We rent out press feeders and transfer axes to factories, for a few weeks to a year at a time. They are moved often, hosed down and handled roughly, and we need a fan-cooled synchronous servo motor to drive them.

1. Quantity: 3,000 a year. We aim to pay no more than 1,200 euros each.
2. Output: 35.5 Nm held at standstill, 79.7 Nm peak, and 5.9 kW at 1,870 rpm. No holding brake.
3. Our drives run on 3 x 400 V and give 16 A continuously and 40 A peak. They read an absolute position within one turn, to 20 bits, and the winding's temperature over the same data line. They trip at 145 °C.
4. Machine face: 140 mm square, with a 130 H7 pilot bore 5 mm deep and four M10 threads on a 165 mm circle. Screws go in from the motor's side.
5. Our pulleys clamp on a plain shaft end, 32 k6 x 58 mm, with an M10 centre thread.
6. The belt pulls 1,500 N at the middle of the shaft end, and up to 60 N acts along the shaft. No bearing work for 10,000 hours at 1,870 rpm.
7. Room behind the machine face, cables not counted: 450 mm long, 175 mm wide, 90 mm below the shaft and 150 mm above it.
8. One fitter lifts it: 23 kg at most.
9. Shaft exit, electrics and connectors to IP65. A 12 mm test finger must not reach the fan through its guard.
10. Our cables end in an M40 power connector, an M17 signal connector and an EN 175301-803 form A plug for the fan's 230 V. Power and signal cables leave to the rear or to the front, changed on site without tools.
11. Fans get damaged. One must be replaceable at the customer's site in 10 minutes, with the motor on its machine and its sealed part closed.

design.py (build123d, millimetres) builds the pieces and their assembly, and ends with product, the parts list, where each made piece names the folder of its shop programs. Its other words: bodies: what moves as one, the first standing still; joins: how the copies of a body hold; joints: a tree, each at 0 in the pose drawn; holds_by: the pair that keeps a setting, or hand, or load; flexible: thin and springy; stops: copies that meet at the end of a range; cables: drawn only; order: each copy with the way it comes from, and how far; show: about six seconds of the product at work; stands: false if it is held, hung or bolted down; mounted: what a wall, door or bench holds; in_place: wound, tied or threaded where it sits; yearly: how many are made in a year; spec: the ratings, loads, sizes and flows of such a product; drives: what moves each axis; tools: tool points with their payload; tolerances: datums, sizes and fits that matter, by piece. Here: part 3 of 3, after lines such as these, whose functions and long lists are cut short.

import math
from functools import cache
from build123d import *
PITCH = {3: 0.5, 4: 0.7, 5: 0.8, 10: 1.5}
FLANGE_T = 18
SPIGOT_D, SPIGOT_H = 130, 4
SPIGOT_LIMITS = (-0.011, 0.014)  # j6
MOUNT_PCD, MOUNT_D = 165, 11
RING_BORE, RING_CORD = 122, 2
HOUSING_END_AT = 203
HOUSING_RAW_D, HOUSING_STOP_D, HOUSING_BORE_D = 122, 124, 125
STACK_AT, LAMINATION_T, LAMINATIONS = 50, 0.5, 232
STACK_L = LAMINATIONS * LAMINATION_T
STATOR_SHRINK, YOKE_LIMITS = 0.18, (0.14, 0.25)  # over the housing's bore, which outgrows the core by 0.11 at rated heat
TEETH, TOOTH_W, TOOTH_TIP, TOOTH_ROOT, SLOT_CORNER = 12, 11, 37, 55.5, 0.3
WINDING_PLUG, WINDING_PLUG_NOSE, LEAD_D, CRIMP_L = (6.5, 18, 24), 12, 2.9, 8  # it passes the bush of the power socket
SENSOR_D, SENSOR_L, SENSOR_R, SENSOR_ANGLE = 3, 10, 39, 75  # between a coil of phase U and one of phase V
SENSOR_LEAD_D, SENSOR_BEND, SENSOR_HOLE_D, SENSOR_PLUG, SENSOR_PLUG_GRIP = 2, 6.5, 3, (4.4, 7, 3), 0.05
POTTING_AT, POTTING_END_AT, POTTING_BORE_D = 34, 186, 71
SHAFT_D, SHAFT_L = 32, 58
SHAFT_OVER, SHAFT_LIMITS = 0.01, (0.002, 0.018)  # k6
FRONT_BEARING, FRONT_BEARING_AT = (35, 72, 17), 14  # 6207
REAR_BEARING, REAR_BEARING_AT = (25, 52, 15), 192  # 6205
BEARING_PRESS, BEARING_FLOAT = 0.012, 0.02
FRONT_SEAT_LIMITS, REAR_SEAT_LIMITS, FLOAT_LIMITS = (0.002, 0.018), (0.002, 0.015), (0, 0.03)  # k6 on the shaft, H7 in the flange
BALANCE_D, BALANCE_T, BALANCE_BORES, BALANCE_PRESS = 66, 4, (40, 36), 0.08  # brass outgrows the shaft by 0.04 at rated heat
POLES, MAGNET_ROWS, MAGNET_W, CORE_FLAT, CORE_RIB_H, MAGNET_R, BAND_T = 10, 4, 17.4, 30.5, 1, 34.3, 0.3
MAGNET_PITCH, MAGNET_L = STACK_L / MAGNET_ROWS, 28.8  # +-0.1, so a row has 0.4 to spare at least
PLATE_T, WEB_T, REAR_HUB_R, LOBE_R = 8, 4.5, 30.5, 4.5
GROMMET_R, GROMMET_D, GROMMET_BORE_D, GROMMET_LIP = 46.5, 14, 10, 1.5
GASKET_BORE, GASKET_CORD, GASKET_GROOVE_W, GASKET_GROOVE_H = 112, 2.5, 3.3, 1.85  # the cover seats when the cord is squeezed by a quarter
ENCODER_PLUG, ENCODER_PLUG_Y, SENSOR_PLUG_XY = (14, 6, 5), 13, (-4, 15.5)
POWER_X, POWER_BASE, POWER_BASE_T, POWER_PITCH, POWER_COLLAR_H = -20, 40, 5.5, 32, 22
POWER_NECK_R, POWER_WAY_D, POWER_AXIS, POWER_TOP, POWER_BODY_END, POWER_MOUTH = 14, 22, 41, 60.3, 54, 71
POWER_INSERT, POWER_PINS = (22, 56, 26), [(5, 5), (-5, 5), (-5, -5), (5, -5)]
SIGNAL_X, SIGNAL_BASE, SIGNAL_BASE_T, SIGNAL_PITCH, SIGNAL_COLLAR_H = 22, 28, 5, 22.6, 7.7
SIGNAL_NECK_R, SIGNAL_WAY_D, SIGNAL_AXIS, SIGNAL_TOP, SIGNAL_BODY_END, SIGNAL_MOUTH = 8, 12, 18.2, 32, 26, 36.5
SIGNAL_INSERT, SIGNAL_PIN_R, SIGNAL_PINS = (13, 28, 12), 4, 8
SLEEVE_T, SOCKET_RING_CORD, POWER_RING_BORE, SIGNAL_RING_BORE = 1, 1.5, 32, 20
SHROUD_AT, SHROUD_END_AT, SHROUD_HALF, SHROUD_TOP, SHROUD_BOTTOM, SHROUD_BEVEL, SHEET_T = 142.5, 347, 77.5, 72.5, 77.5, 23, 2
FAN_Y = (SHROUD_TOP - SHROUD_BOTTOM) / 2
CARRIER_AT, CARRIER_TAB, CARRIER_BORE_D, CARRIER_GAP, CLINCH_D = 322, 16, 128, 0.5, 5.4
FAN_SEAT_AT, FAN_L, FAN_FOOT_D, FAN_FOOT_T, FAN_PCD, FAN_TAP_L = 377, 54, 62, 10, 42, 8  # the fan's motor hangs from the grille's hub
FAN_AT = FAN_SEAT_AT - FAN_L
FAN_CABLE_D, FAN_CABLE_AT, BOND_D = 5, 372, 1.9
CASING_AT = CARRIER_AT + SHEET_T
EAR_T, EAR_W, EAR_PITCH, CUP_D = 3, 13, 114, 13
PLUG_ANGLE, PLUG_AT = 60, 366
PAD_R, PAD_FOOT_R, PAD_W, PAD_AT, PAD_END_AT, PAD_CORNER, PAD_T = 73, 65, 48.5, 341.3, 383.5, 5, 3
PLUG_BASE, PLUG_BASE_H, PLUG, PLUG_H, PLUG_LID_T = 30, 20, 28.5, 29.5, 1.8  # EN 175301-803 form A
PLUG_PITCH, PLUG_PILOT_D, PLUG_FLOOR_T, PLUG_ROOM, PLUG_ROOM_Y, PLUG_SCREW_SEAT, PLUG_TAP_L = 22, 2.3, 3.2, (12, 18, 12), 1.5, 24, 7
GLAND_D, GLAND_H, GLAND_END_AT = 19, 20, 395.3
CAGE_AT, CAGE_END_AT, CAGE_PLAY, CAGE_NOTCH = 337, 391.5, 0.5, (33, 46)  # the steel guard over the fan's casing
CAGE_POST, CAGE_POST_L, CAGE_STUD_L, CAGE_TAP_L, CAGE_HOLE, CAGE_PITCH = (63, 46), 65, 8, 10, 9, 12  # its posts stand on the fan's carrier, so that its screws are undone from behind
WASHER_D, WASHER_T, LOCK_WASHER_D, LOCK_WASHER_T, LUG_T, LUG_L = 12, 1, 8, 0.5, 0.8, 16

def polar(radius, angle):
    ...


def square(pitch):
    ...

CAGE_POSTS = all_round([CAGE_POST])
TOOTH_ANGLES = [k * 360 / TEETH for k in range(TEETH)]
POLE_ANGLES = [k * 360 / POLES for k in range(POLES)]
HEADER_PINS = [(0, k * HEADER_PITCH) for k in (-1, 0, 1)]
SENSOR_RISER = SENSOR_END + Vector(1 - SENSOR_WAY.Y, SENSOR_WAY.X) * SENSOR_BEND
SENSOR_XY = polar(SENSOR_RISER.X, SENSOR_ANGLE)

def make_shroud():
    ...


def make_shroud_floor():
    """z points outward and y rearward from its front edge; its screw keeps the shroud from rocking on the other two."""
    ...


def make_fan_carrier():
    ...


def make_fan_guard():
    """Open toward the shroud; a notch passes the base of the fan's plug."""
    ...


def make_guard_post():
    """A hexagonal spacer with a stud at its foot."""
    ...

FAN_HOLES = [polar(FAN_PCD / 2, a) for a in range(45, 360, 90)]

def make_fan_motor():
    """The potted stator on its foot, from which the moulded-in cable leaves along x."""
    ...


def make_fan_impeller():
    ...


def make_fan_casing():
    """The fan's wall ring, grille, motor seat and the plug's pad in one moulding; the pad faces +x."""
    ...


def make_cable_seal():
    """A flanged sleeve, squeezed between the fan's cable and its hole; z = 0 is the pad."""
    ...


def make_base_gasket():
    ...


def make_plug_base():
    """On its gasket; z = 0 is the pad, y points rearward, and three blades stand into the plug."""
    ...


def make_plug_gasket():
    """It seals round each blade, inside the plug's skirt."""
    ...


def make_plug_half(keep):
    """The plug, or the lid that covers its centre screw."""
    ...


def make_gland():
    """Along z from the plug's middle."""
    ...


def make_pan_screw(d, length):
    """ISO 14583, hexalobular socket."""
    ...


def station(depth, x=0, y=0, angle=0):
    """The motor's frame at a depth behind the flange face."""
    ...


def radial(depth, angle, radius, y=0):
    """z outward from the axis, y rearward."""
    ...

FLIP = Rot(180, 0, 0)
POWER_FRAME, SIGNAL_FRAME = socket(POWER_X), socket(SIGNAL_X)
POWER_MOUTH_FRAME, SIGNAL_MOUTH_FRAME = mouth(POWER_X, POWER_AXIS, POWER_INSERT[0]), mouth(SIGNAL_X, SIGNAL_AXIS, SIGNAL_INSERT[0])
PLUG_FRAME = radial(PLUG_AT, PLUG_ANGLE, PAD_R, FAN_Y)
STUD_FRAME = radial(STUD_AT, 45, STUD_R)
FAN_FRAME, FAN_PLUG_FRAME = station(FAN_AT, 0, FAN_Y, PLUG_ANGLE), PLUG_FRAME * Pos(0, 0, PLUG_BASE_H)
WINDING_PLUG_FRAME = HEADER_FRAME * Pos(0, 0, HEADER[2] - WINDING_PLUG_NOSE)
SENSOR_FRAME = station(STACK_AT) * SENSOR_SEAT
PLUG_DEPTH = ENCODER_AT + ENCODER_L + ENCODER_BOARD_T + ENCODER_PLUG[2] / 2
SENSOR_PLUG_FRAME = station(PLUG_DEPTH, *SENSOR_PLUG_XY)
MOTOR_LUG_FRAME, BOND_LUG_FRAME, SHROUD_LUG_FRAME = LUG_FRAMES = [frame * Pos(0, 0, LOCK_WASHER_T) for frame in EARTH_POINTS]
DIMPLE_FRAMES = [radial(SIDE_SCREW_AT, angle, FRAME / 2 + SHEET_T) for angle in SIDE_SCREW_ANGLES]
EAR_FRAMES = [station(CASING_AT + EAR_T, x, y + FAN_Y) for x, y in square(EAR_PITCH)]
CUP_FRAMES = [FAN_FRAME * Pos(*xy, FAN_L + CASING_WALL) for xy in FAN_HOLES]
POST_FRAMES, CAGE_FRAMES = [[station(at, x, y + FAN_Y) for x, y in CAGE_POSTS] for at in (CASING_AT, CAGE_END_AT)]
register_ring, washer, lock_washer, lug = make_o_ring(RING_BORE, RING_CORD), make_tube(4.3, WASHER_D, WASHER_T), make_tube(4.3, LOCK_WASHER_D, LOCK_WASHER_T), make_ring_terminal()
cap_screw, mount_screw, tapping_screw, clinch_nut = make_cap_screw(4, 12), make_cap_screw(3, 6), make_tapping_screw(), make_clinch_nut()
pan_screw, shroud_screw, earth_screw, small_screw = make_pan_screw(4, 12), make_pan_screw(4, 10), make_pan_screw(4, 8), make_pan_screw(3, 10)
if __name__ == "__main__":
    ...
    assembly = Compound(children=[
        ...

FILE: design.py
        *[SIGNAL_FRAME * Pos(*xy, SIGNAL_BASE_T) * small_screw for xy in square(SIGNAL_PITCH)],  # Encoder socket screw
        station(SHROUD_AT) * make_shroud(),  # Shroud-1
        radial(SHROUD_AT, 270, SHROUD_BOTTOM) * make_shroud_floor(),  # Shroud floor-1
        station(CARRIER_AT, 0, FAN_Y) * make_fan_carrier(),  # Fan carrier-1
        *[station(CARRIER_AT, x, y + FAN_Y) * FLIP * clinch_nut for x, y in (*square(EAR_PITCH), *CAGE_POSTS)],  # Carrier nut
        *[frame * Pos(0, 0, LOCK_WASHER_T) * make_guard_post() for frame in POST_FRAMES],  # Guard post
        FAN_FRAME * make_fan_motor(),  # Fan motor-1
        FAN_FRAME * make_fan_impeller(),  # Fan impeller-1
        station(CASING_AT, 0, FAN_Y, PLUG_ANGLE) * make_fan_casing(),  # Fan casing-1
        *[frame * Pos(0, 0, WASHER_T) * shroud_screw for frame in (*EAR_FRAMES, *CUP_FRAMES)],  # Fan screw
        PLUG_FRAME * Pos(0, FAN_CABLE_AT - PLUG_AT) * make_cable_seal(),  # Fan cable grommet-1
        PLUG_FRAME * make_base_gasket(),  # Plug base gasket-1
        PLUG_FRAME * make_plug_base(),  # Fan plug base-1
        *[PLUG_FRAME * Pos(*xy, PLUG_FLOOR_T) * tapping_screw for xy in square(PLUG_PITCH)],  # Plug base screw
        FAN_PLUG_FRAME * make_plug_gasket(),  # Fan plug gasket-1
        FAN_PLUG_FRAME * make_plug_half(Keep.BOTTOM),  # Fan plug-1
        FAN_PLUG_FRAME * Pos(0, 0, PLUG_SCREW_SEAT) * make_pan_screw(3, 30),  # Fan plug screw-1
        FAN_PLUG_FRAME * make_plug_half(Keep.TOP),  # Fan plug lid-1
        FAN_PLUG_FRAME * Pos(0, 0, GLAND_H) * Rot(-90, 0, 0) * make_gland(),  # Fan plug gland-1
        *[frame * washer for frame in (*DIMPLE_FRAMES, STUD_FRAME, *EAR_FRAMES, *CUP_FRAMES)],  # Washer
        *[frame * Pos(0, 0, WASHER_T) * shroud_screw for frame in DIMPLE_FRAMES],  # Shroud screw
        station(CAGE_AT, 0, FAN_Y) * make_fan_guard(),  # Fan guard-1
    ])


def copies(name, count, first=1):
    return [f"{name}-{k}" for k in range(first, first + count)]


def point(frame, x=0, y=0, z=0):
    return [round(v, 3) for v in (frame * Pos(x, y, z)).position]


def heading(frame, x=0, y=0, z=1):
    return [round(v, 4) for v in ((frame * Pos(x, y, z)).position - frame.position).normalized()]


def via(frame, at, way, body="frame"):
    return [body, point(frame, *at), heading(frame, *way)]


def put(names, way, travel):
    return {"put": [names] if isinstance(names, str) else names, "from": way, "travel": travel}


def thread(male, d, start, end):
    return {"male": male, "d": d, "pitch": PITCH[d], "from": list(start), "to": list(end)}


def pan_screw_piece(d, length):
    return {"bought": f"ISO14583 M{d}x{length} hexalobular pan head screw", "material": "steel", "finish": "blackened steel", "threads": [thread(True, d, (0, 0, 0), (0, 0, -length))]}


def unit(name, material, finish, grams):
    return {"bought": name, "material": material, "finish": finish, "grams": grams}


def fit(d, z, limits, over=0):
    """A round seat on the piece's axis; its limits count from the nominal d."""
    return {"at": [0, 0, z], "d": d + over, "size": limits if isinstance(limits, str) else [round(limit - over, 3) for limit in limits]}


def power_lead(colour, start, pin):
    """A 2.5 mm2 lead up through the power socket's neck to one of its contacts."""
    x, bend = -3.5 if pin[1] > 0 else 3.5, 4 * LEAD_D
    return {"d": LEAD_D, "finish": f"{colour} plastic", "through": [
        *start, via(POWER_FRAME, (x, pin[0], -6), (0, 0, 1)), via(POWER_FRAME, (x, pin[0], POWER_AXIS + pin[1] - bend), (0, 0, 1), "power socket"),
        via(POWER_MOUTH_FRAME, (*pin, x + bend - POWER_INSERT[0]), (0, 0, 1), "power socket"), via(POWER_MOUTH_FRAME, (*pin, 0), (0, 0, 1), "power socket")]}


def in_lug(frame):
    """Out of a ring terminal's barrel."""
    return [via(frame, (x, 0, 2.2), (1, 0, 0)) for x in (LUG_L - 5, LUG_L)]


def phase_lead(colour, k, pin):
    """From one pole of the winding plug, through a loop of slack, to the power socket."""
    crimp = [via(WINDING_PLUG_FRAME, (*HEADER_PINS[k], WINDING_PLUG[2] - z), (0, 0, 1)) for z in (CRIMP_L, 0)]
    loop = [via(SHIELD, (x + (1 - k) * LOOP_PITCH, y, z), way) for (x, y, z), way in PHASE_LOOP]
    return power_lead(colour, [*crimp, *loop], POWER_PINS[pin])


def sensor_lead():
    """Both cores in their double sleeve: out of the potting, through the grommet behind it, to the plug on the encoder's board."""
    web = PLATE_T - WEB_T - GROMMET_LIP
    return {"d": SENSOR_LEAD_D, "finish": "white plastic", "through": [
        via(SENSOR_FRAME, (0, 0, SENSOR_L), (0, 0, 1)), *[via(MOTOR, (*SENSOR_XY, z), (0, 0, 1)) for z in (STACK_AT + SENSOR_RISER.Y, POTTING_END_AT)],
        *[via(SHIELD, (*polar(GROMMET_R + 2, SENSOR_ANGLE), z), (0, 0, 1)) for z in (web, PLATE_T + GROMMET_LIP)],
        *[via(SHIELD, *step) for step in SENSOR_LOOP], via(SENSOR_PLUG_FRAME, (0, SENSOR_PLUG[1] / 2, 0), (0, -1, 0))]}


MOTOR, SHIELD = station(0), station(HOUSING_END_AT)
# Ways of the leads as (place, way); their slack lets the plugs be worked and the power socket swivel
PHASE_LOOP = [((-10.5, 42, 33), (0, 0, 1)), ((-14, 32.5, 42.5), (-0.3, -1, 0)), ((-19.5, 23, 33), (-0.35, 0, -1)), ((-24, 32.5, 23.5), (-0.2, 1, 0)), ((-25, 42, 23.5), (0, 1, 0))]
LOOP_PITCH = 3.6
EARTH_LOOP = [((17.5, 54.5, 17), (-1, 0, 0)), ((-5.5, 54.5, 17.5), (-1, 0, 0))]
SENSOR_LOOP = [((8, 47, 31), (-0.3, 0, 1)), ((1, 36, 43), (-0.4, -1, 0))]
BOND_LOOP = [((58.5, 48, 19), (0, 1, 0)), ((58.8, 58.8, 30), (0, 0, 1))]
FRONT, REAR, UP = [1, 0, 0], [-1, 0, 0], [0, 0, 1]
PAINT = "#232221 paint"  # RAL 9005
POWER_SOCKET = "M40 angled swivel power socket with friction torque hinge, 8 poles, 630 V 75 A"
ENCODER_SOCKET = "M17 angled swivel signal socket with friction torque hinge, 9 poles, 50 V 3 A"
ENCODER = "optical absolute encoder, 20 bit single-turn, 12 V, with motor data memory and spring mount"
FAN_UNIT = "axial fan 130, external-rotor motor with impeller, 230 V 0.2 A 30 W, potted to IP65, with thermal protector, moulded-in 3-core cable and M4 mounting threads"
FAN_PLUG = "appliance connector EN 175301-803 form A, 250 V 10 A, 2 poles and earth, IP65"
WINDING_CONNECTOR = "keyed latching wire-to-board connector, 3 poles at 6.35, 630 V 30 A, 60 A peak, 150 C"
STATOR_CORE, YOKE_CORE, ROTOR_CORE = [copies(f"{name} lamination", LAMINATIONS) for name in ("Stator", "Yoke", "Rotor")]
COILS, MAGNETS, LINERS, INSULATORS = copies("Coil", TEETH), copies("Magnet", POLES * MAGNET_ROWS), copies("Slot liner", 2 * TEETH), copies("Tooth insulator", 2 * TEETH)
BALANCE_RINGS = ["Front balance ring-1", "Rear balance ring-1"]
POWER_ELBOW = ["Power socket elbow-1", "Power socket shell-1", "Power socket insert-1", *copies("Power contact", 4), *copies("Auxiliary contact", 4)]
ENCODER_ELBOW = ["Encoder socket elbow-1", "Encoder socket hood-1", "Encoder socket shell-1", "Encoder socket insert-1", *copies("Encoder contact", SIGNAL_PINS + 1)]
EARTH_PIECES = ["Lock washer", "Earth terminal", "Earth screw"]
PLUG_FACE = ENCODER_PLUG_Y + ENCODER_PLUG[1] / 2
POWER_SWING, ENCODER_SWING = [-226, 33], [-51, 228]
FRONT_BALLS_AT, REAR_BALLS_AT = FRONT_BEARING_AT + FRONT_BEARING[2] / 2, REAR_BEARING_AT + REAR_BEARING[2] / 2

product = {
    "name": "Fan-cooled synchronous servo motor, 140 mm flange",
    "yearly": 3000,
    "pieces": {
        "Front flange": {"folder": "front_flange", "material": "aluminium A380", "finish": PAINT, "inside": "aluminium"},
        "Housing": {"folder": "housing", "material": "aluminium 6063-T6", "finish": PAINT},
        "Rear shield": {"folder": "rear_shield", "material": "aluminium A380", "finish": PAINT},
        "Encoder cover": {"folder": "encoder_cover", "material": "aluminium A380", "finish": PAINT},
        "Stator lamination": {"folder": "stator_lamination", "material": "electrical steel M400-50A", "finish": "steel"},
        "Yoke lamination": {"folder": "yoke_lamination", "material": "electrical steel M400-50A", "finish": "steel"},
        "Tooth insulator": {"folder": "tooth_insulator", "material": "PPS-GF40", "finish": "#d9d2bd plastic"},
        "Connection board": {"folder": "connection_board", "material": "FR4", "finish": "green plastic"},
        "Shaft": {"folder": "shaft", "material": "steel C45", "finish": "polished steel"},
        "Rotor lamination": {"folder": "rotor_lamination", "material": "electrical steel M400-50A", "finish": "steel"},
        "Front balance ring": {"folder": "front_balance_ring", "material": "brass C360", "finish": "brass"},
        "Rear balance ring": {"folder": "rear_balance_ring", "material": "brass C360", "finish": "brass"},
        "Bearing retainer": {"folder": "bearing_retainer", "material": "mild steel S235", "finish": "zinc steel"},
        "Shroud": {"folder": "shroud", "material": "steel DC01", "finish": PAINT},
        "Shroud floor": {"folder": "shroud_floor", "material": "steel DC01", "finish": PAINT},
        "Fan carrier": {"folder": "fan_carrier", "material": "steel DC01", "finish": PAINT},
        "Fan guard": {"folder": "fan_guard", "material": "steel DC01", "finish": PAINT},
        "Fan casing": {"folder": "fan_casing", "material": "PA6-GF30 V0", "finish": "black plastic"},
        "Coil": unit("self-bonding enamelled copper winding wire 0.95, class 200, 26 m", "copper", "copper", 164),

        "Slot liner": unit("calendered aramid slot paper IEC 60819-3, 0.25 x 128 from the roll, class 220, 8 kV", "aramid paper", "#e9e2c8 plastic", 1.5),
        "Potting": unit("filled epoxy potting resin, class 155", "epoxy", "clear", 280),
        "Temperature sensor": unit("PT1000 winding temperature sensor, element and 2-core lead double-sleeved for protective separation to IEC 61800-5-1, 200 C", "ceramic", "white plastic", 0.2),
        "Sensor plug": unit("keyed crimp plug, 2 poles at 1.25, friction lock", "PA6", "white plastic", 0.1),
        "Winding header": unit(WINDING_CONNECTOR, "PPS-GF40", "black plastic", 7),
        "Winding plug": unit(WINDING_CONNECTOR, "PPS-GF40", "black plastic", 6),
        "Magnet": unit(f"NdFeB N42UH bread-loaf magnet {MAGNET_W} x 3.8 x {MAGNET_L}", "NdFeB", "nickel", 13),
        "Rotor band": unit("glass-fibre banding tape with epoxy", "glass fibre", "#b9b27a plastic", 14),
        "Front bearing inner": unit("ball bearing 6207-2Z C3, high-temperature grease", "steel", "steel", 100),
        "Front bearing outer": unit("ball bearing 6207-2Z C3, high-temperature grease", "steel", "steel", 190),
        "Rear bearing inner": unit("ball bearing 6205-2Z C3, high-temperature grease", "steel", "steel", 45),
        "Rear bearing outer": unit("ball bearing 6205-2Z C3, high-temperature grease", "steel", "steel", 85),
        "Wave spring": {**unit("wave spring washer 62 x 71.4 x 0.6, free height 5.5, 210 N at 3", "spring steel", "blackened steel", 4), "flexible": True},
        "Circlip": {**unit("circlip DIN471 25 x 1.2", "spring steel", "blackened steel", 2), "flexible": True},
        "Shaft seal": unit("radial shaft seal DIN3760 A 35 x 47 x 7 FKM", "rubber FKM", "#5a3324 rubber", 10),
        "Register O-ring": {"bought": f"ORING {RING_BORE}x{RING_CORD}", "material": "rubber FKM"},
        "Cover gasket": unit(f"O-ring {GASKET_BORE} x {GASKET_CORD} FKM", "rubber FKM", "black rubber", 3.3),
        "Encoder body": unit(ENCODER, "aluminium", "aluminium", 60),
        "Encoder hub": unit(ENCODER, "stainless steel", "steel", 25),
        "Encoder spring mount": unit(ENCODER, "stainless spring steel 301", "steel", 4),
        "Encoder board": unit(ENCODER, "FR4", "green plastic", 7),
        "Power socket base": unit(POWER_SOCKET, "zinc", PAINT, 85),
        "Power socket sleeve": unit(POWER_SOCKET, "acetal (POM)", "white plastic", 2),
        "Power socket O-ring": {"bought": f"ORING {POWER_RING_BORE}x{SOCKET_RING_CORD}"},
        "Power socket elbow": unit(POWER_SOCKET, "zinc", PAINT, 230),
        "Power socket shell": unit(POWER_SOCKET, "zinc", "nickel", 60),
        "Power socket insert": unit(POWER_SOCKET, "PBT-GF30 V0", "orange plastic", 20),
        "Power contact": unit(POWER_SOCKET, "brass", "brass", 4),
        "Auxiliary contact": unit(POWER_SOCKET, "brass", "brass", 1),
        "Encoder socket base": unit(ENCODER_SOCKET, "zinc", PAINT, 20),
        "Encoder socket sleeve": unit(ENCODER_SOCKET, "acetal (POM)", "white plastic", 0.3),
        "Encoder socket O-ring": {"bought": f"ORING {SIGNAL_RING_BORE}x{SOCKET_RING_CORD}"},
        "Encoder socket elbow": unit(ENCODER_SOCKET, "zinc", PAINT, 22),
        "Encoder socket hood": unit(ENCODER_SOCKET, "zinc", PAINT, 35),
        "Encoder socket shell": unit(ENCODER_SOCKET, "zinc", "nickel", 6),
        "Encoder socket insert": unit(ENCODER_SOCKET, "PBT-GF30 V0", "green plastic", 2),
        "Encoder contact": unit(ENCODER_SOCKET, "brass", "brass", 0.13),
        "Fan motor": {**unit(FAN_UNIT, "aluminium", "black paint", 400), "threads": [thread(False, 4, (x, y, FAN_L), (x, y, FAN_L - FAN_TAP_L)) for x, y in FAN_HOLES]},
        "Fan impeller": unit(FAN_UNIT, "PA6-GF30", "black plastic", 170),
        "Fan cable grommet": unit("flanged sealing grommet for a 5 cable in a 7 hole, IP67", "rubber NBR", "black rubber", 0.3),
        "Plug base gasket": unit("flat base gasket EN 175301-803 form A, 1.5 thick", "rubber NBR", "black rubber", 1.2),
        "Fan plug base": {**unit(FAN_PLUG, "PA6-GF30", "black plastic", 20), "threads": [thread(False, 3, (0, 0, PLUG_BASE_H), (0, 0, PLUG_BASE_H - PLUG_TAP_L))]},
        "Fan plug gasket": unit("flat plug gasket EN 175301-803 form A, 1.5 thick", "rubber NBR", "black rubber", 1),
        "Fan plug": unit(FAN_PLUG, "PA6-GF30", "black plastic", 20),
        "Fan plug lid": unit(FAN_PLUG, "PA6-GF30", "black plastic", 2),
        "Fan plug gland": unit(FAN_PLUG, "PA6", "#454444 plastic", 5),
        "Earth terminal": unit("crimp ring terminal M4 DIN46234", "copper", "tin", 1),
        "Lead grommet": unit("open grommet, 10 bore, for a 14 hole in a 4.5 wall", "silicone", "#8a3b2a rubber", 0.8),
        "Power cable bush": unit("flanged insulating cable bush for a 22 hole", "PA6", "black plastic", 0.6),
        "Encoder cable bush": unit("flanged insulating cable bush for a 12 hole", "PA6", "black plastic", 0.3),
        "Rating plate": unit("self-adhesive rating plate foil 70 x 40", "PET", "aluminium", 1),
        "Flange screw": {"bought": "ISO4762 M5x25"},
        "Shield screw": {"bought": "ISO4762 M5x20"},
        "Retainer screw": {"bought": "ISO4762 M4x25"},
        "Cover screw": {"bought": "ISO4762 M4x12"},
        "Encoder screw": {"bought": "ISO4762 M4x12"},
        "Mount screw": {"bought": "ISO4762 M3x6"},
        "Earth screw": pan_screw_piece(4, 8),
        "Power socket screw": pan_screw_piece(4, 12),
        "Fan screw": pan_screw_piece(4, 10),
        "Fan plug screw": pan_screw_piece(3, 30),
        "Shroud screw": pan_screw_piece(4, 10),
        "Encoder socket screw": pan_screw_piece(3, 10),
        "Plug base screw": {"bought": "TAPPING 2.9x9.5"},
        "Earth nut": {"bought": "ISO4032 M4"},
        "Carrier nut": {"bought": "CLINCH M4"},
        "Guard post": {**unit("hexagonal spacer M4 x 65, 7 across flats, with M4 x 8 stud", "steel", "zinc steel", 21),
                       "threads": [thread(True, 4, (0, 0, 0), (0, 0, -CAGE_STUD_L)), thread(False, 4, (0, 0, CAGE_POST_L), (0, 0, CAGE_POST_L - CAGE_TAP_L))]},
        "Lock washer": unit("DIN6798 A4.3 serrated lock washer", "spring steel", "zinc steel", 0.15),
        "Washer": unit("ISO7093 M4 large washer", "steel", "blackened steel", 0.8),
    },
    "bodies": {
        "frame": ["Housing-1"],
        "rotor": ["Shaft-1", *ROTOR_CORE, *MAGNETS, "Rotor band-1", *BALANCE_RINGS, "Front bearing inner-1", "Rear bearing inner-1", "Circlip-1", "Encoder hub-1", "Encoder screw-1"],
        "impeller": ["Fan impeller-1"],
        "power socket": POWER_ELBOW,
        "encoder socket": ENCODER_ELBOW,
    },
    "joins": [
        # The laminations carry bonding varnish and are baked into cores
        *[[a, b, "glue"] for core in (STATOR_CORE, YOKE_CORE, ROTOR_CORE) for a, b in zip(core, core[1:])],
        *[[star, yoke, "press"] for star, yoke in zip(STATOR_CORE, YOKE_CORE)],  # the yoke is shrunk over the wound star at 150 C
        *[[name, "Housing-1", "press"] for name in YOKE_CORE],  # shrunk in with the housing at 160 C
        *[[name, "Shaft-1", "press"] for name in ROTOR_CORE[:-2]],  # onto the knurl; the last two lie over its lead-in
        *[[name, "Shaft-1", "press"] for name in (*BALANCE_RINGS, "Front bearing inner-1", "Rear bearing inner-1")],  # shrunk on warm
        *[[name, "Potting-1", "glue"] for name in (*COILS, *LINERS, *INSULATORS, "Connection board-1", "Winding header-1", "Temperature sensor-1", "Housing-1")],  # cast in
        *[[name, "Connection board-1", "solder"] for name in (*COILS, "Winding header-1")],
        ["Sensor plug-1", "Encoder board-1", "press"],
        # A magnet is bonded to all the laminations under it; only the middle one is named
        *[[name, ROTOR_CORE[(2 * (k // POLES) + 1) * LAMINATIONS // (2 * MAGNET_ROWS)], "glue"] for k, name in enumerate(MAGNETS)],
        *[[name, "Rotor band-1", "glue"] for name in MAGNETS],
        ["Shaft seal-1", "Front flange-1", "press"],
        ["Rating plate-1", "Housing-1", "glue"],
        ["Shroud floor-1", "Shroud-1", "weld"],  # two butt seams, ground flush
        ["Fan carrier-1", "Shroud-1", "weld"],  # spot welds through the four tabs
        *[[name, "Fan carrier-1", "press"] for name in copies("Carrier nut", 8)],
    ],
    "joints": [
        {"name": "shaft", "type": "hinge", "on": "frame", "moves": "rotor", "at": point(MOTOR), "axis": FRONT},
        {"name": "fan", "type": "hinge", "on": "frame", "moves": "impeller", "at": point(FAN_FRAME, z=FAN_L / 2), "axis": REAR},  # anticlockwise seen through the grille, so that it blows toward the flange
        {"name": "power swivel", "type": "hinge", "on": "frame", "moves": "power socket", "at": point(POWER_FRAME), "axis": UP, "range": POWER_SWING,
         "holds_by": ["Power socket sleeve-1", "Power socket elbow-1"]},
        {"name": "encoder swivel", "type": "hinge", "on": "frame", "moves": "encoder socket", "at": point(SIGNAL_FRAME), "axis": UP, "range": ENCODER_SWING,
         "holds_by": ["Encoder socket sleeve-1", "Encoder socket elbow-1"]},
    ],
    # Each socket turns until it meets the other facing rearward
    "stops": [
        {"joint": "power swivel", "at": POWER_SWING[0], "between": ["Power socket elbow-1", "Encoder socket elbow-1"]},
        {"joint": "power swivel", "at": POWER_SWING[1], "between": ["Power socket elbow-1", "Encoder socket shell-1"]},
        *[{"joint": "encoder swivel", "at": end, "between": ["Encoder socket hood-1", "Power socket base-1"]} for end in ENCODER_SWING],
    ],
    "drives": [
        {"joint": "shaft", "by": ["Coil-1", "Magnet-1"], "rated": 30.1, "peak": 79.7, "speed": 1870 * 6, "brake": False},
        {"joint": "fan", "by": ["Fan motor-1", "Fan impeller-1"], "rated": 0.03, "peak": 0.04, "speed": 2700 * 6, "brake": False},  # an estimate; it runs off the mains, not from the controller
    ],
    "tools": [{"on": "Shaft-1", "at": point(MOTOR, z=-SHAFT_L / 2), "payload_kg": 6}],
    # Rails. The drive and all fuses stand in the machine's cabinet; the drive's safe torque off is the stop circuit. There is no brake.
    #   Phases: drive, 3 x 400 to 480 V, 14.1 A at standstill and 36.4 A peak -> power socket (75 A contacts) -> three 2.5 mm2 leads of class 180 -> winding plug and header -> connection board -> coils, in star
    #   Earth: power socket -> 2.5 mm2 lead -> earth screw in the rear shield; a strap from a second screw there to the shroud's stud; the steel guard through its four screws and posts, on serrated washers, to the fan's carrier
    #   Encoder: drive, 12 V 0.1 A and the data pair -> encoder socket -> encoder cable -> plug on the encoder's board
    #   Winding sensor: PT1000 -> its double-sleeved two-core lead -> sensor plug on the encoder's board, read over the data link; the drive trips at 145 C
    #   Fan: mains, 230 V 0.2 A -> fan plug -> terminals in its sealed base -> sheathed cable with live, neutral and earth, 3 x 0.5 mm2 -> moulded into the fan's motor
    "cables": [
        phase_lead("brown", 0, 3), phase_lead("black", 1, 1), phase_lead("grey", 2, 2),
        power_lead("#9fc11b", [*in_lug(MOTOR_LUG_FRAME), *[via(SHIELD, *step) for step in EARTH_LOOP]], POWER_PINS[0]),
        sensor_lead(),
        {"d": 3, "finish": "black plastic", "through": [
            via(MOTOR, (3, PLUG_FACE, PLUG_DEPTH), (0, 1, 0)), via(SIGNAL_FRAME, (0, 0, -7), (0, 0, 1)), via(SIGNAL_FRAME, (0, 0, SIGNAL_AXIS - 11), (0, 0, 1), "encoder socket"),
            via(SIGNAL_MOUTH_FRAME, (0, 0, 0), (0, 0, 1), "encoder socket")]},
        {"d": FAN_CABLE_D, "finish": "black rubber", "through": [via(FAN_FRAME, (x, 0, FAN_CABLE_AT - FAN_AT), (1, 0, 0)) for x in (FAN_FOOT_D / 2 - CRIMP_L, PAD_R, PAD_R + PLUG_ROOM[2])]},
        {"d": BOND_D, "finish": "#9fc11b plastic", "through": [
            *in_lug(BOND_LUG_FRAME), *[via(SHIELD, *step) for step in BOND_LOOP], *[via(SHROUD_LUG_FRAME, (x, 0, 2.2), (-1, 0, 0)) for x in (LUG_L, LUG_L - 5)]]},
    ],
    # Every screw in metal but the earth screws takes medium thread locker
    "order": [
        # Each coil is wound on a mandrel that holds its two insulators and open liners; the liners are folded shut, and the wire is bonded by a current pulse
        *[{"group": f"coil {k + 1}", "steps": [
            {"put": [LINERS[k]]}, put(INSULATORS[k], FRONT, 10), put(INSULATORS[TEETH + k], REAR, 10), put(LINERS[TEETH + k], heading(station(0, angle=a), 0, -1, 0), 15),
            {"put": [COILS[k]], "in_place": "wound"}]} for k, a in enumerate(TOOTH_ANGLES)],
        {"group": "yoke", "steps": [{"put": YOKE_CORE[:1]}, *[put(name, REAR, 5) for name in YOKE_CORE[1:]]]},
        {"group": "board", "steps": [{"put": ["Connection board-1"]}, put("Winding header-1", REAR, 10)]},
        {"group": "stator", "steps": [
            {"put": STATOR_CORE[:1]}, *[put(name, REAR, 5) for name in STATOR_CORE[1:]],
            *[put(f"@coil {k + 1}", heading(station(0, angle=a), 1, 0, 0), 25) for k, a in enumerate(TOOTH_ANGLES)],
            put("@yoke", FRONT, STACK_L + 20), put("Temperature sensor-1", REAR, 20), put("@board", REAR, 10)]},
        {"group": "rotor core", "steps": [{"put": ROTOR_CORE[:1]}, *[put(name, REAR, 5) for name in ROTOR_CORE[1:]]]},
        {"group": "rotor", "steps": [
            {"put": ["Shaft-1"]}, put(BALANCE_RINGS[0], REAR, 185), put("@rotor core", REAR, 180), put(BALANCE_RINGS[1], REAR, 65),
            *[put(name, heading(station(0, angle=POLE_ANGLES[k % POLES]), 1, 0, 0), 10) for k, name in enumerate(MAGNETS)],
            {"put": ["Rotor band-1"], "in_place": "wound"}, put(["Front bearing inner-1", "Front bearing outer-1"], FRONT, 95)]},
        # The fixed bearing is clamped into its shield on the bench
        {"group": "rear shield", "steps": [
            {"put": ["Rear shield-1"]}, put(["Rear bearing inner-1", "Rear bearing outer-1"], FRONT, 20), put("Bearing retainer-1", FRONT, 10), put(copies("Retainer screw", 3), REAR, 70),
            put("Register O-ring-2", FRONT, 20), put("Lead grommet-1", REAR, 50)]},
        {"group": "flange", "steps": [{"put": ["Front flange-1"]}, put("Register O-ring-1", REAR, 20), put("Wave spring-1", REAR, 25)]},
        {"group": "cover", "steps": [{"put": ["Encoder cover-1"]}, put("Cover gasket-1", FRONT, 10)]},
        {"group": "carrier", "steps": [{"put": ["Fan carrier-1"]}, put(copies("Carrier nut", 8), FRONT, 20)]},
        {"group": "shroud", "steps": [
            {"put": ["Shroud-1"]}, put("Shroud floor-1", [0, 0, -1], 10), put("@carrier", REAR, 40),
            put(copies("Lock washer", 4, 8), REAR, 80), put(copies("Guard post", 4), REAR, 80),
            put("Washer-4", heading(STUD_FRAME), 10), put("Earth screw-3", heading(STUD_FRAME), 20), *[put(name, heading(SHROUD_LUG_FRAME), 15) for name in ("Lock washer-3", "Earth terminal-3", "Earth nut-1")]]},
        {"group": "fan", "steps": [
            {"put": ["Fan casing-1"]}, put(["Fan motor-1", "Fan impeller-1"], FRONT, 60), put(copies("Washer", 4, 9), REAR, 10), put(copies("Fan screw", 4, 5), REAR, 20),
            *[put(name, heading(MOTOR, x, y, 0), 20) for name, (x, y) in zip(copies("Washer", 4, 5), square(EAR_PITCH))],
            *[put(names, heading(PLUG_FRAME), 40) for names in ("Fan cable grommet-1", "Plug base gasket-1", "Fan plug base-1", copies("Plug base screw", 4), "Fan plug gasket-1",
                                                              ["Fan plug-1", "Fan plug gland-1"], "Fan plug screw-1", "Fan plug lid-1")]]},
        {"put": ["Housing-1"]}, put("@stator", REAR, 175), {"put": ["Potting-1"], "in_place": "poured"},
        put("@rear shield", REAR, 25), put(copies("Shield screw", 4), REAR, 60),  # the sensor's plug is passed through the grommet first
        put("@rotor", FRONT, 215), put("Circlip-1", REAR, 50),  # pressed in between centres, against a sleeve that backs the inner ring through the shield's bore
        put("@flange", FRONT, 95), put(copies("Flange screw", 8), FRONT, 40), put("Shaft seal-1", FRONT, 70),
        put(["Power cable bush-1", "Encoder cable bush-1"], UP, 10), put(["Power socket O-ring-1", "Encoder socket O-ring-1"], UP, 10),
        put(["Power socket base-1", "Power socket sleeve-1", *POWER_ELBOW], UP, 30),
        *[{"put": [name], "path": [[0, 0, 13], [10 * v for v in heading(POWER_FRAME, x / 4, y, 0)], [0, 0, 50]]} for name, (x, y) in zip(copies("Power socket screw", 4), square(POWER_PITCH))],
        put(["Encoder socket base-1", "Encoder socket sleeve-1", ENCODER_ELBOW[0]], UP, 70), put(copies("Encoder socket screw", 4), UP, 35), put(ENCODER_ELBOW[1:], UP, 60),
        *[put(f"{name}-1", REAR, 50) for name in EARTH_PIECES], put("Winding plug-1", REAR, 60),
        put(["Encoder body-1", "Encoder hub-1", "Encoder spring mount-1", "Encoder board-1"], REAR, 45), put("Encoder screw-1", REAR, 40), put(copies("Mount screw", 2), REAR, 45),
        {"put": ["Sensor plug-1"], "path": [[0, 0, 8], [-15, 0, 0]]}, put("@cover", REAR, 10), put(copies("Cover screw", 4), REAR, 25),
        put("Rating plate-1", [0, 1, 0], 10), put("@shroud", REAR, 130),
        *[put(f"{name}-{k}", heading(frame), 20) for k, frame in enumerate(DIMPLE_FRAMES, 1) for name in ("Washer", "Shroud screw")],
        # The shroud's earth strap is screwed on through the carrier's opening, which the fan then closes
        put("Lock washer-2", REAR, 130), {"put": ["Earth terminal-2"], "path": [[-60, 0, 0], [0, 20, 0], [-70, 0, 0]]}, put("Earth screw-2", REAR, 130),
        put("@fan", REAR, 25), put(copies("Fan screw", 4), REAR, 70),
        put("Fan guard-1", REAR, 70), *[put(f"{name}-{k}", heading(frame), 20) for k, frame in enumerate(CAGE_FRAMES, 4) for name in ("Lock washer", "Earth screw")],
    ],
    "show": [
        {"move": {"power swivel": -90, "encoder swivel": 100}, "seconds": 1},
        {"move": {"power swivel": 0, "encoder swivel": 0, "fan": 360}, "seconds": 1},
        {"move": {"shaft": 1080, "fan": 1800}, "seconds": 2, "steady": True},
        {"move": {"shaft": 720, "fan": 2520}, "seconds": 1},
        {"move": {"shaft": 810, "fan": 3240}, "seconds": 1},
    ],
    "tolerances": {
        "Housing": {"features": [fit(HOUSING_BORE_D, STACK_AT - FLANGE_T + STACK_L / 2, "JS7")]},
        "Yoke lamination": {"features": [fit(HOUSING_BORE_D, LAMINATION_T / 2, YOKE_LIMITS, STATOR_SHRINK)]},
        "Front flange": {"features": [fit(SPIGOT_D, -SPIGOT_H / 2, SPIGOT_LIMITS), fit(FRONT_BEARING[1], FRONT_BALLS_AT, FLOAT_LIMITS, BEARING_FLOAT)]},
        "Shaft": {"features": [fit(SHAFT_D, -SHAFT_L / 2, SHAFT_LIMITS, SHAFT_OVER), fit(FRONT_BEARING[0], FRONT_BALLS_AT, FRONT_SEAT_LIMITS, BEARING_PRESS),
                               fit(REAR_BEARING[0], REAR_BALLS_AT, REAR_SEAT_LIMITS, BEARING_PRESS)]},
        **{f"{end} balance ring": {"features": [fit(bore, BALANCE_T / 2, "JS7")]} for end, bore in zip(("Front", "Rear"), BALANCE_BORES)},
    },
    "stands": False,
    "mounted": ["Front flange-1"],
    "spec": {
        "grams": 20800,
        "size": [SHAFT_L + GLAND_END_AT, 2 * (SHROUD_HALF + CAGE_PLAY + SHEET_T), None],
        "mates": [["Front flange-1", f"PCD {MOUNT_PCD}"], ["Shaft-1", "M10"]],
        "volts": 400, "watts": 5900, "ip": 65,
        "loads": [{"joint": "shaft", "newton_metres": 79.7}, {"on": "Shaft-1", "newtons": 1500, "way": [0, 0, -1], "at": point(MOTOR, z=-SHAFT_L / 2)}],
    },
}
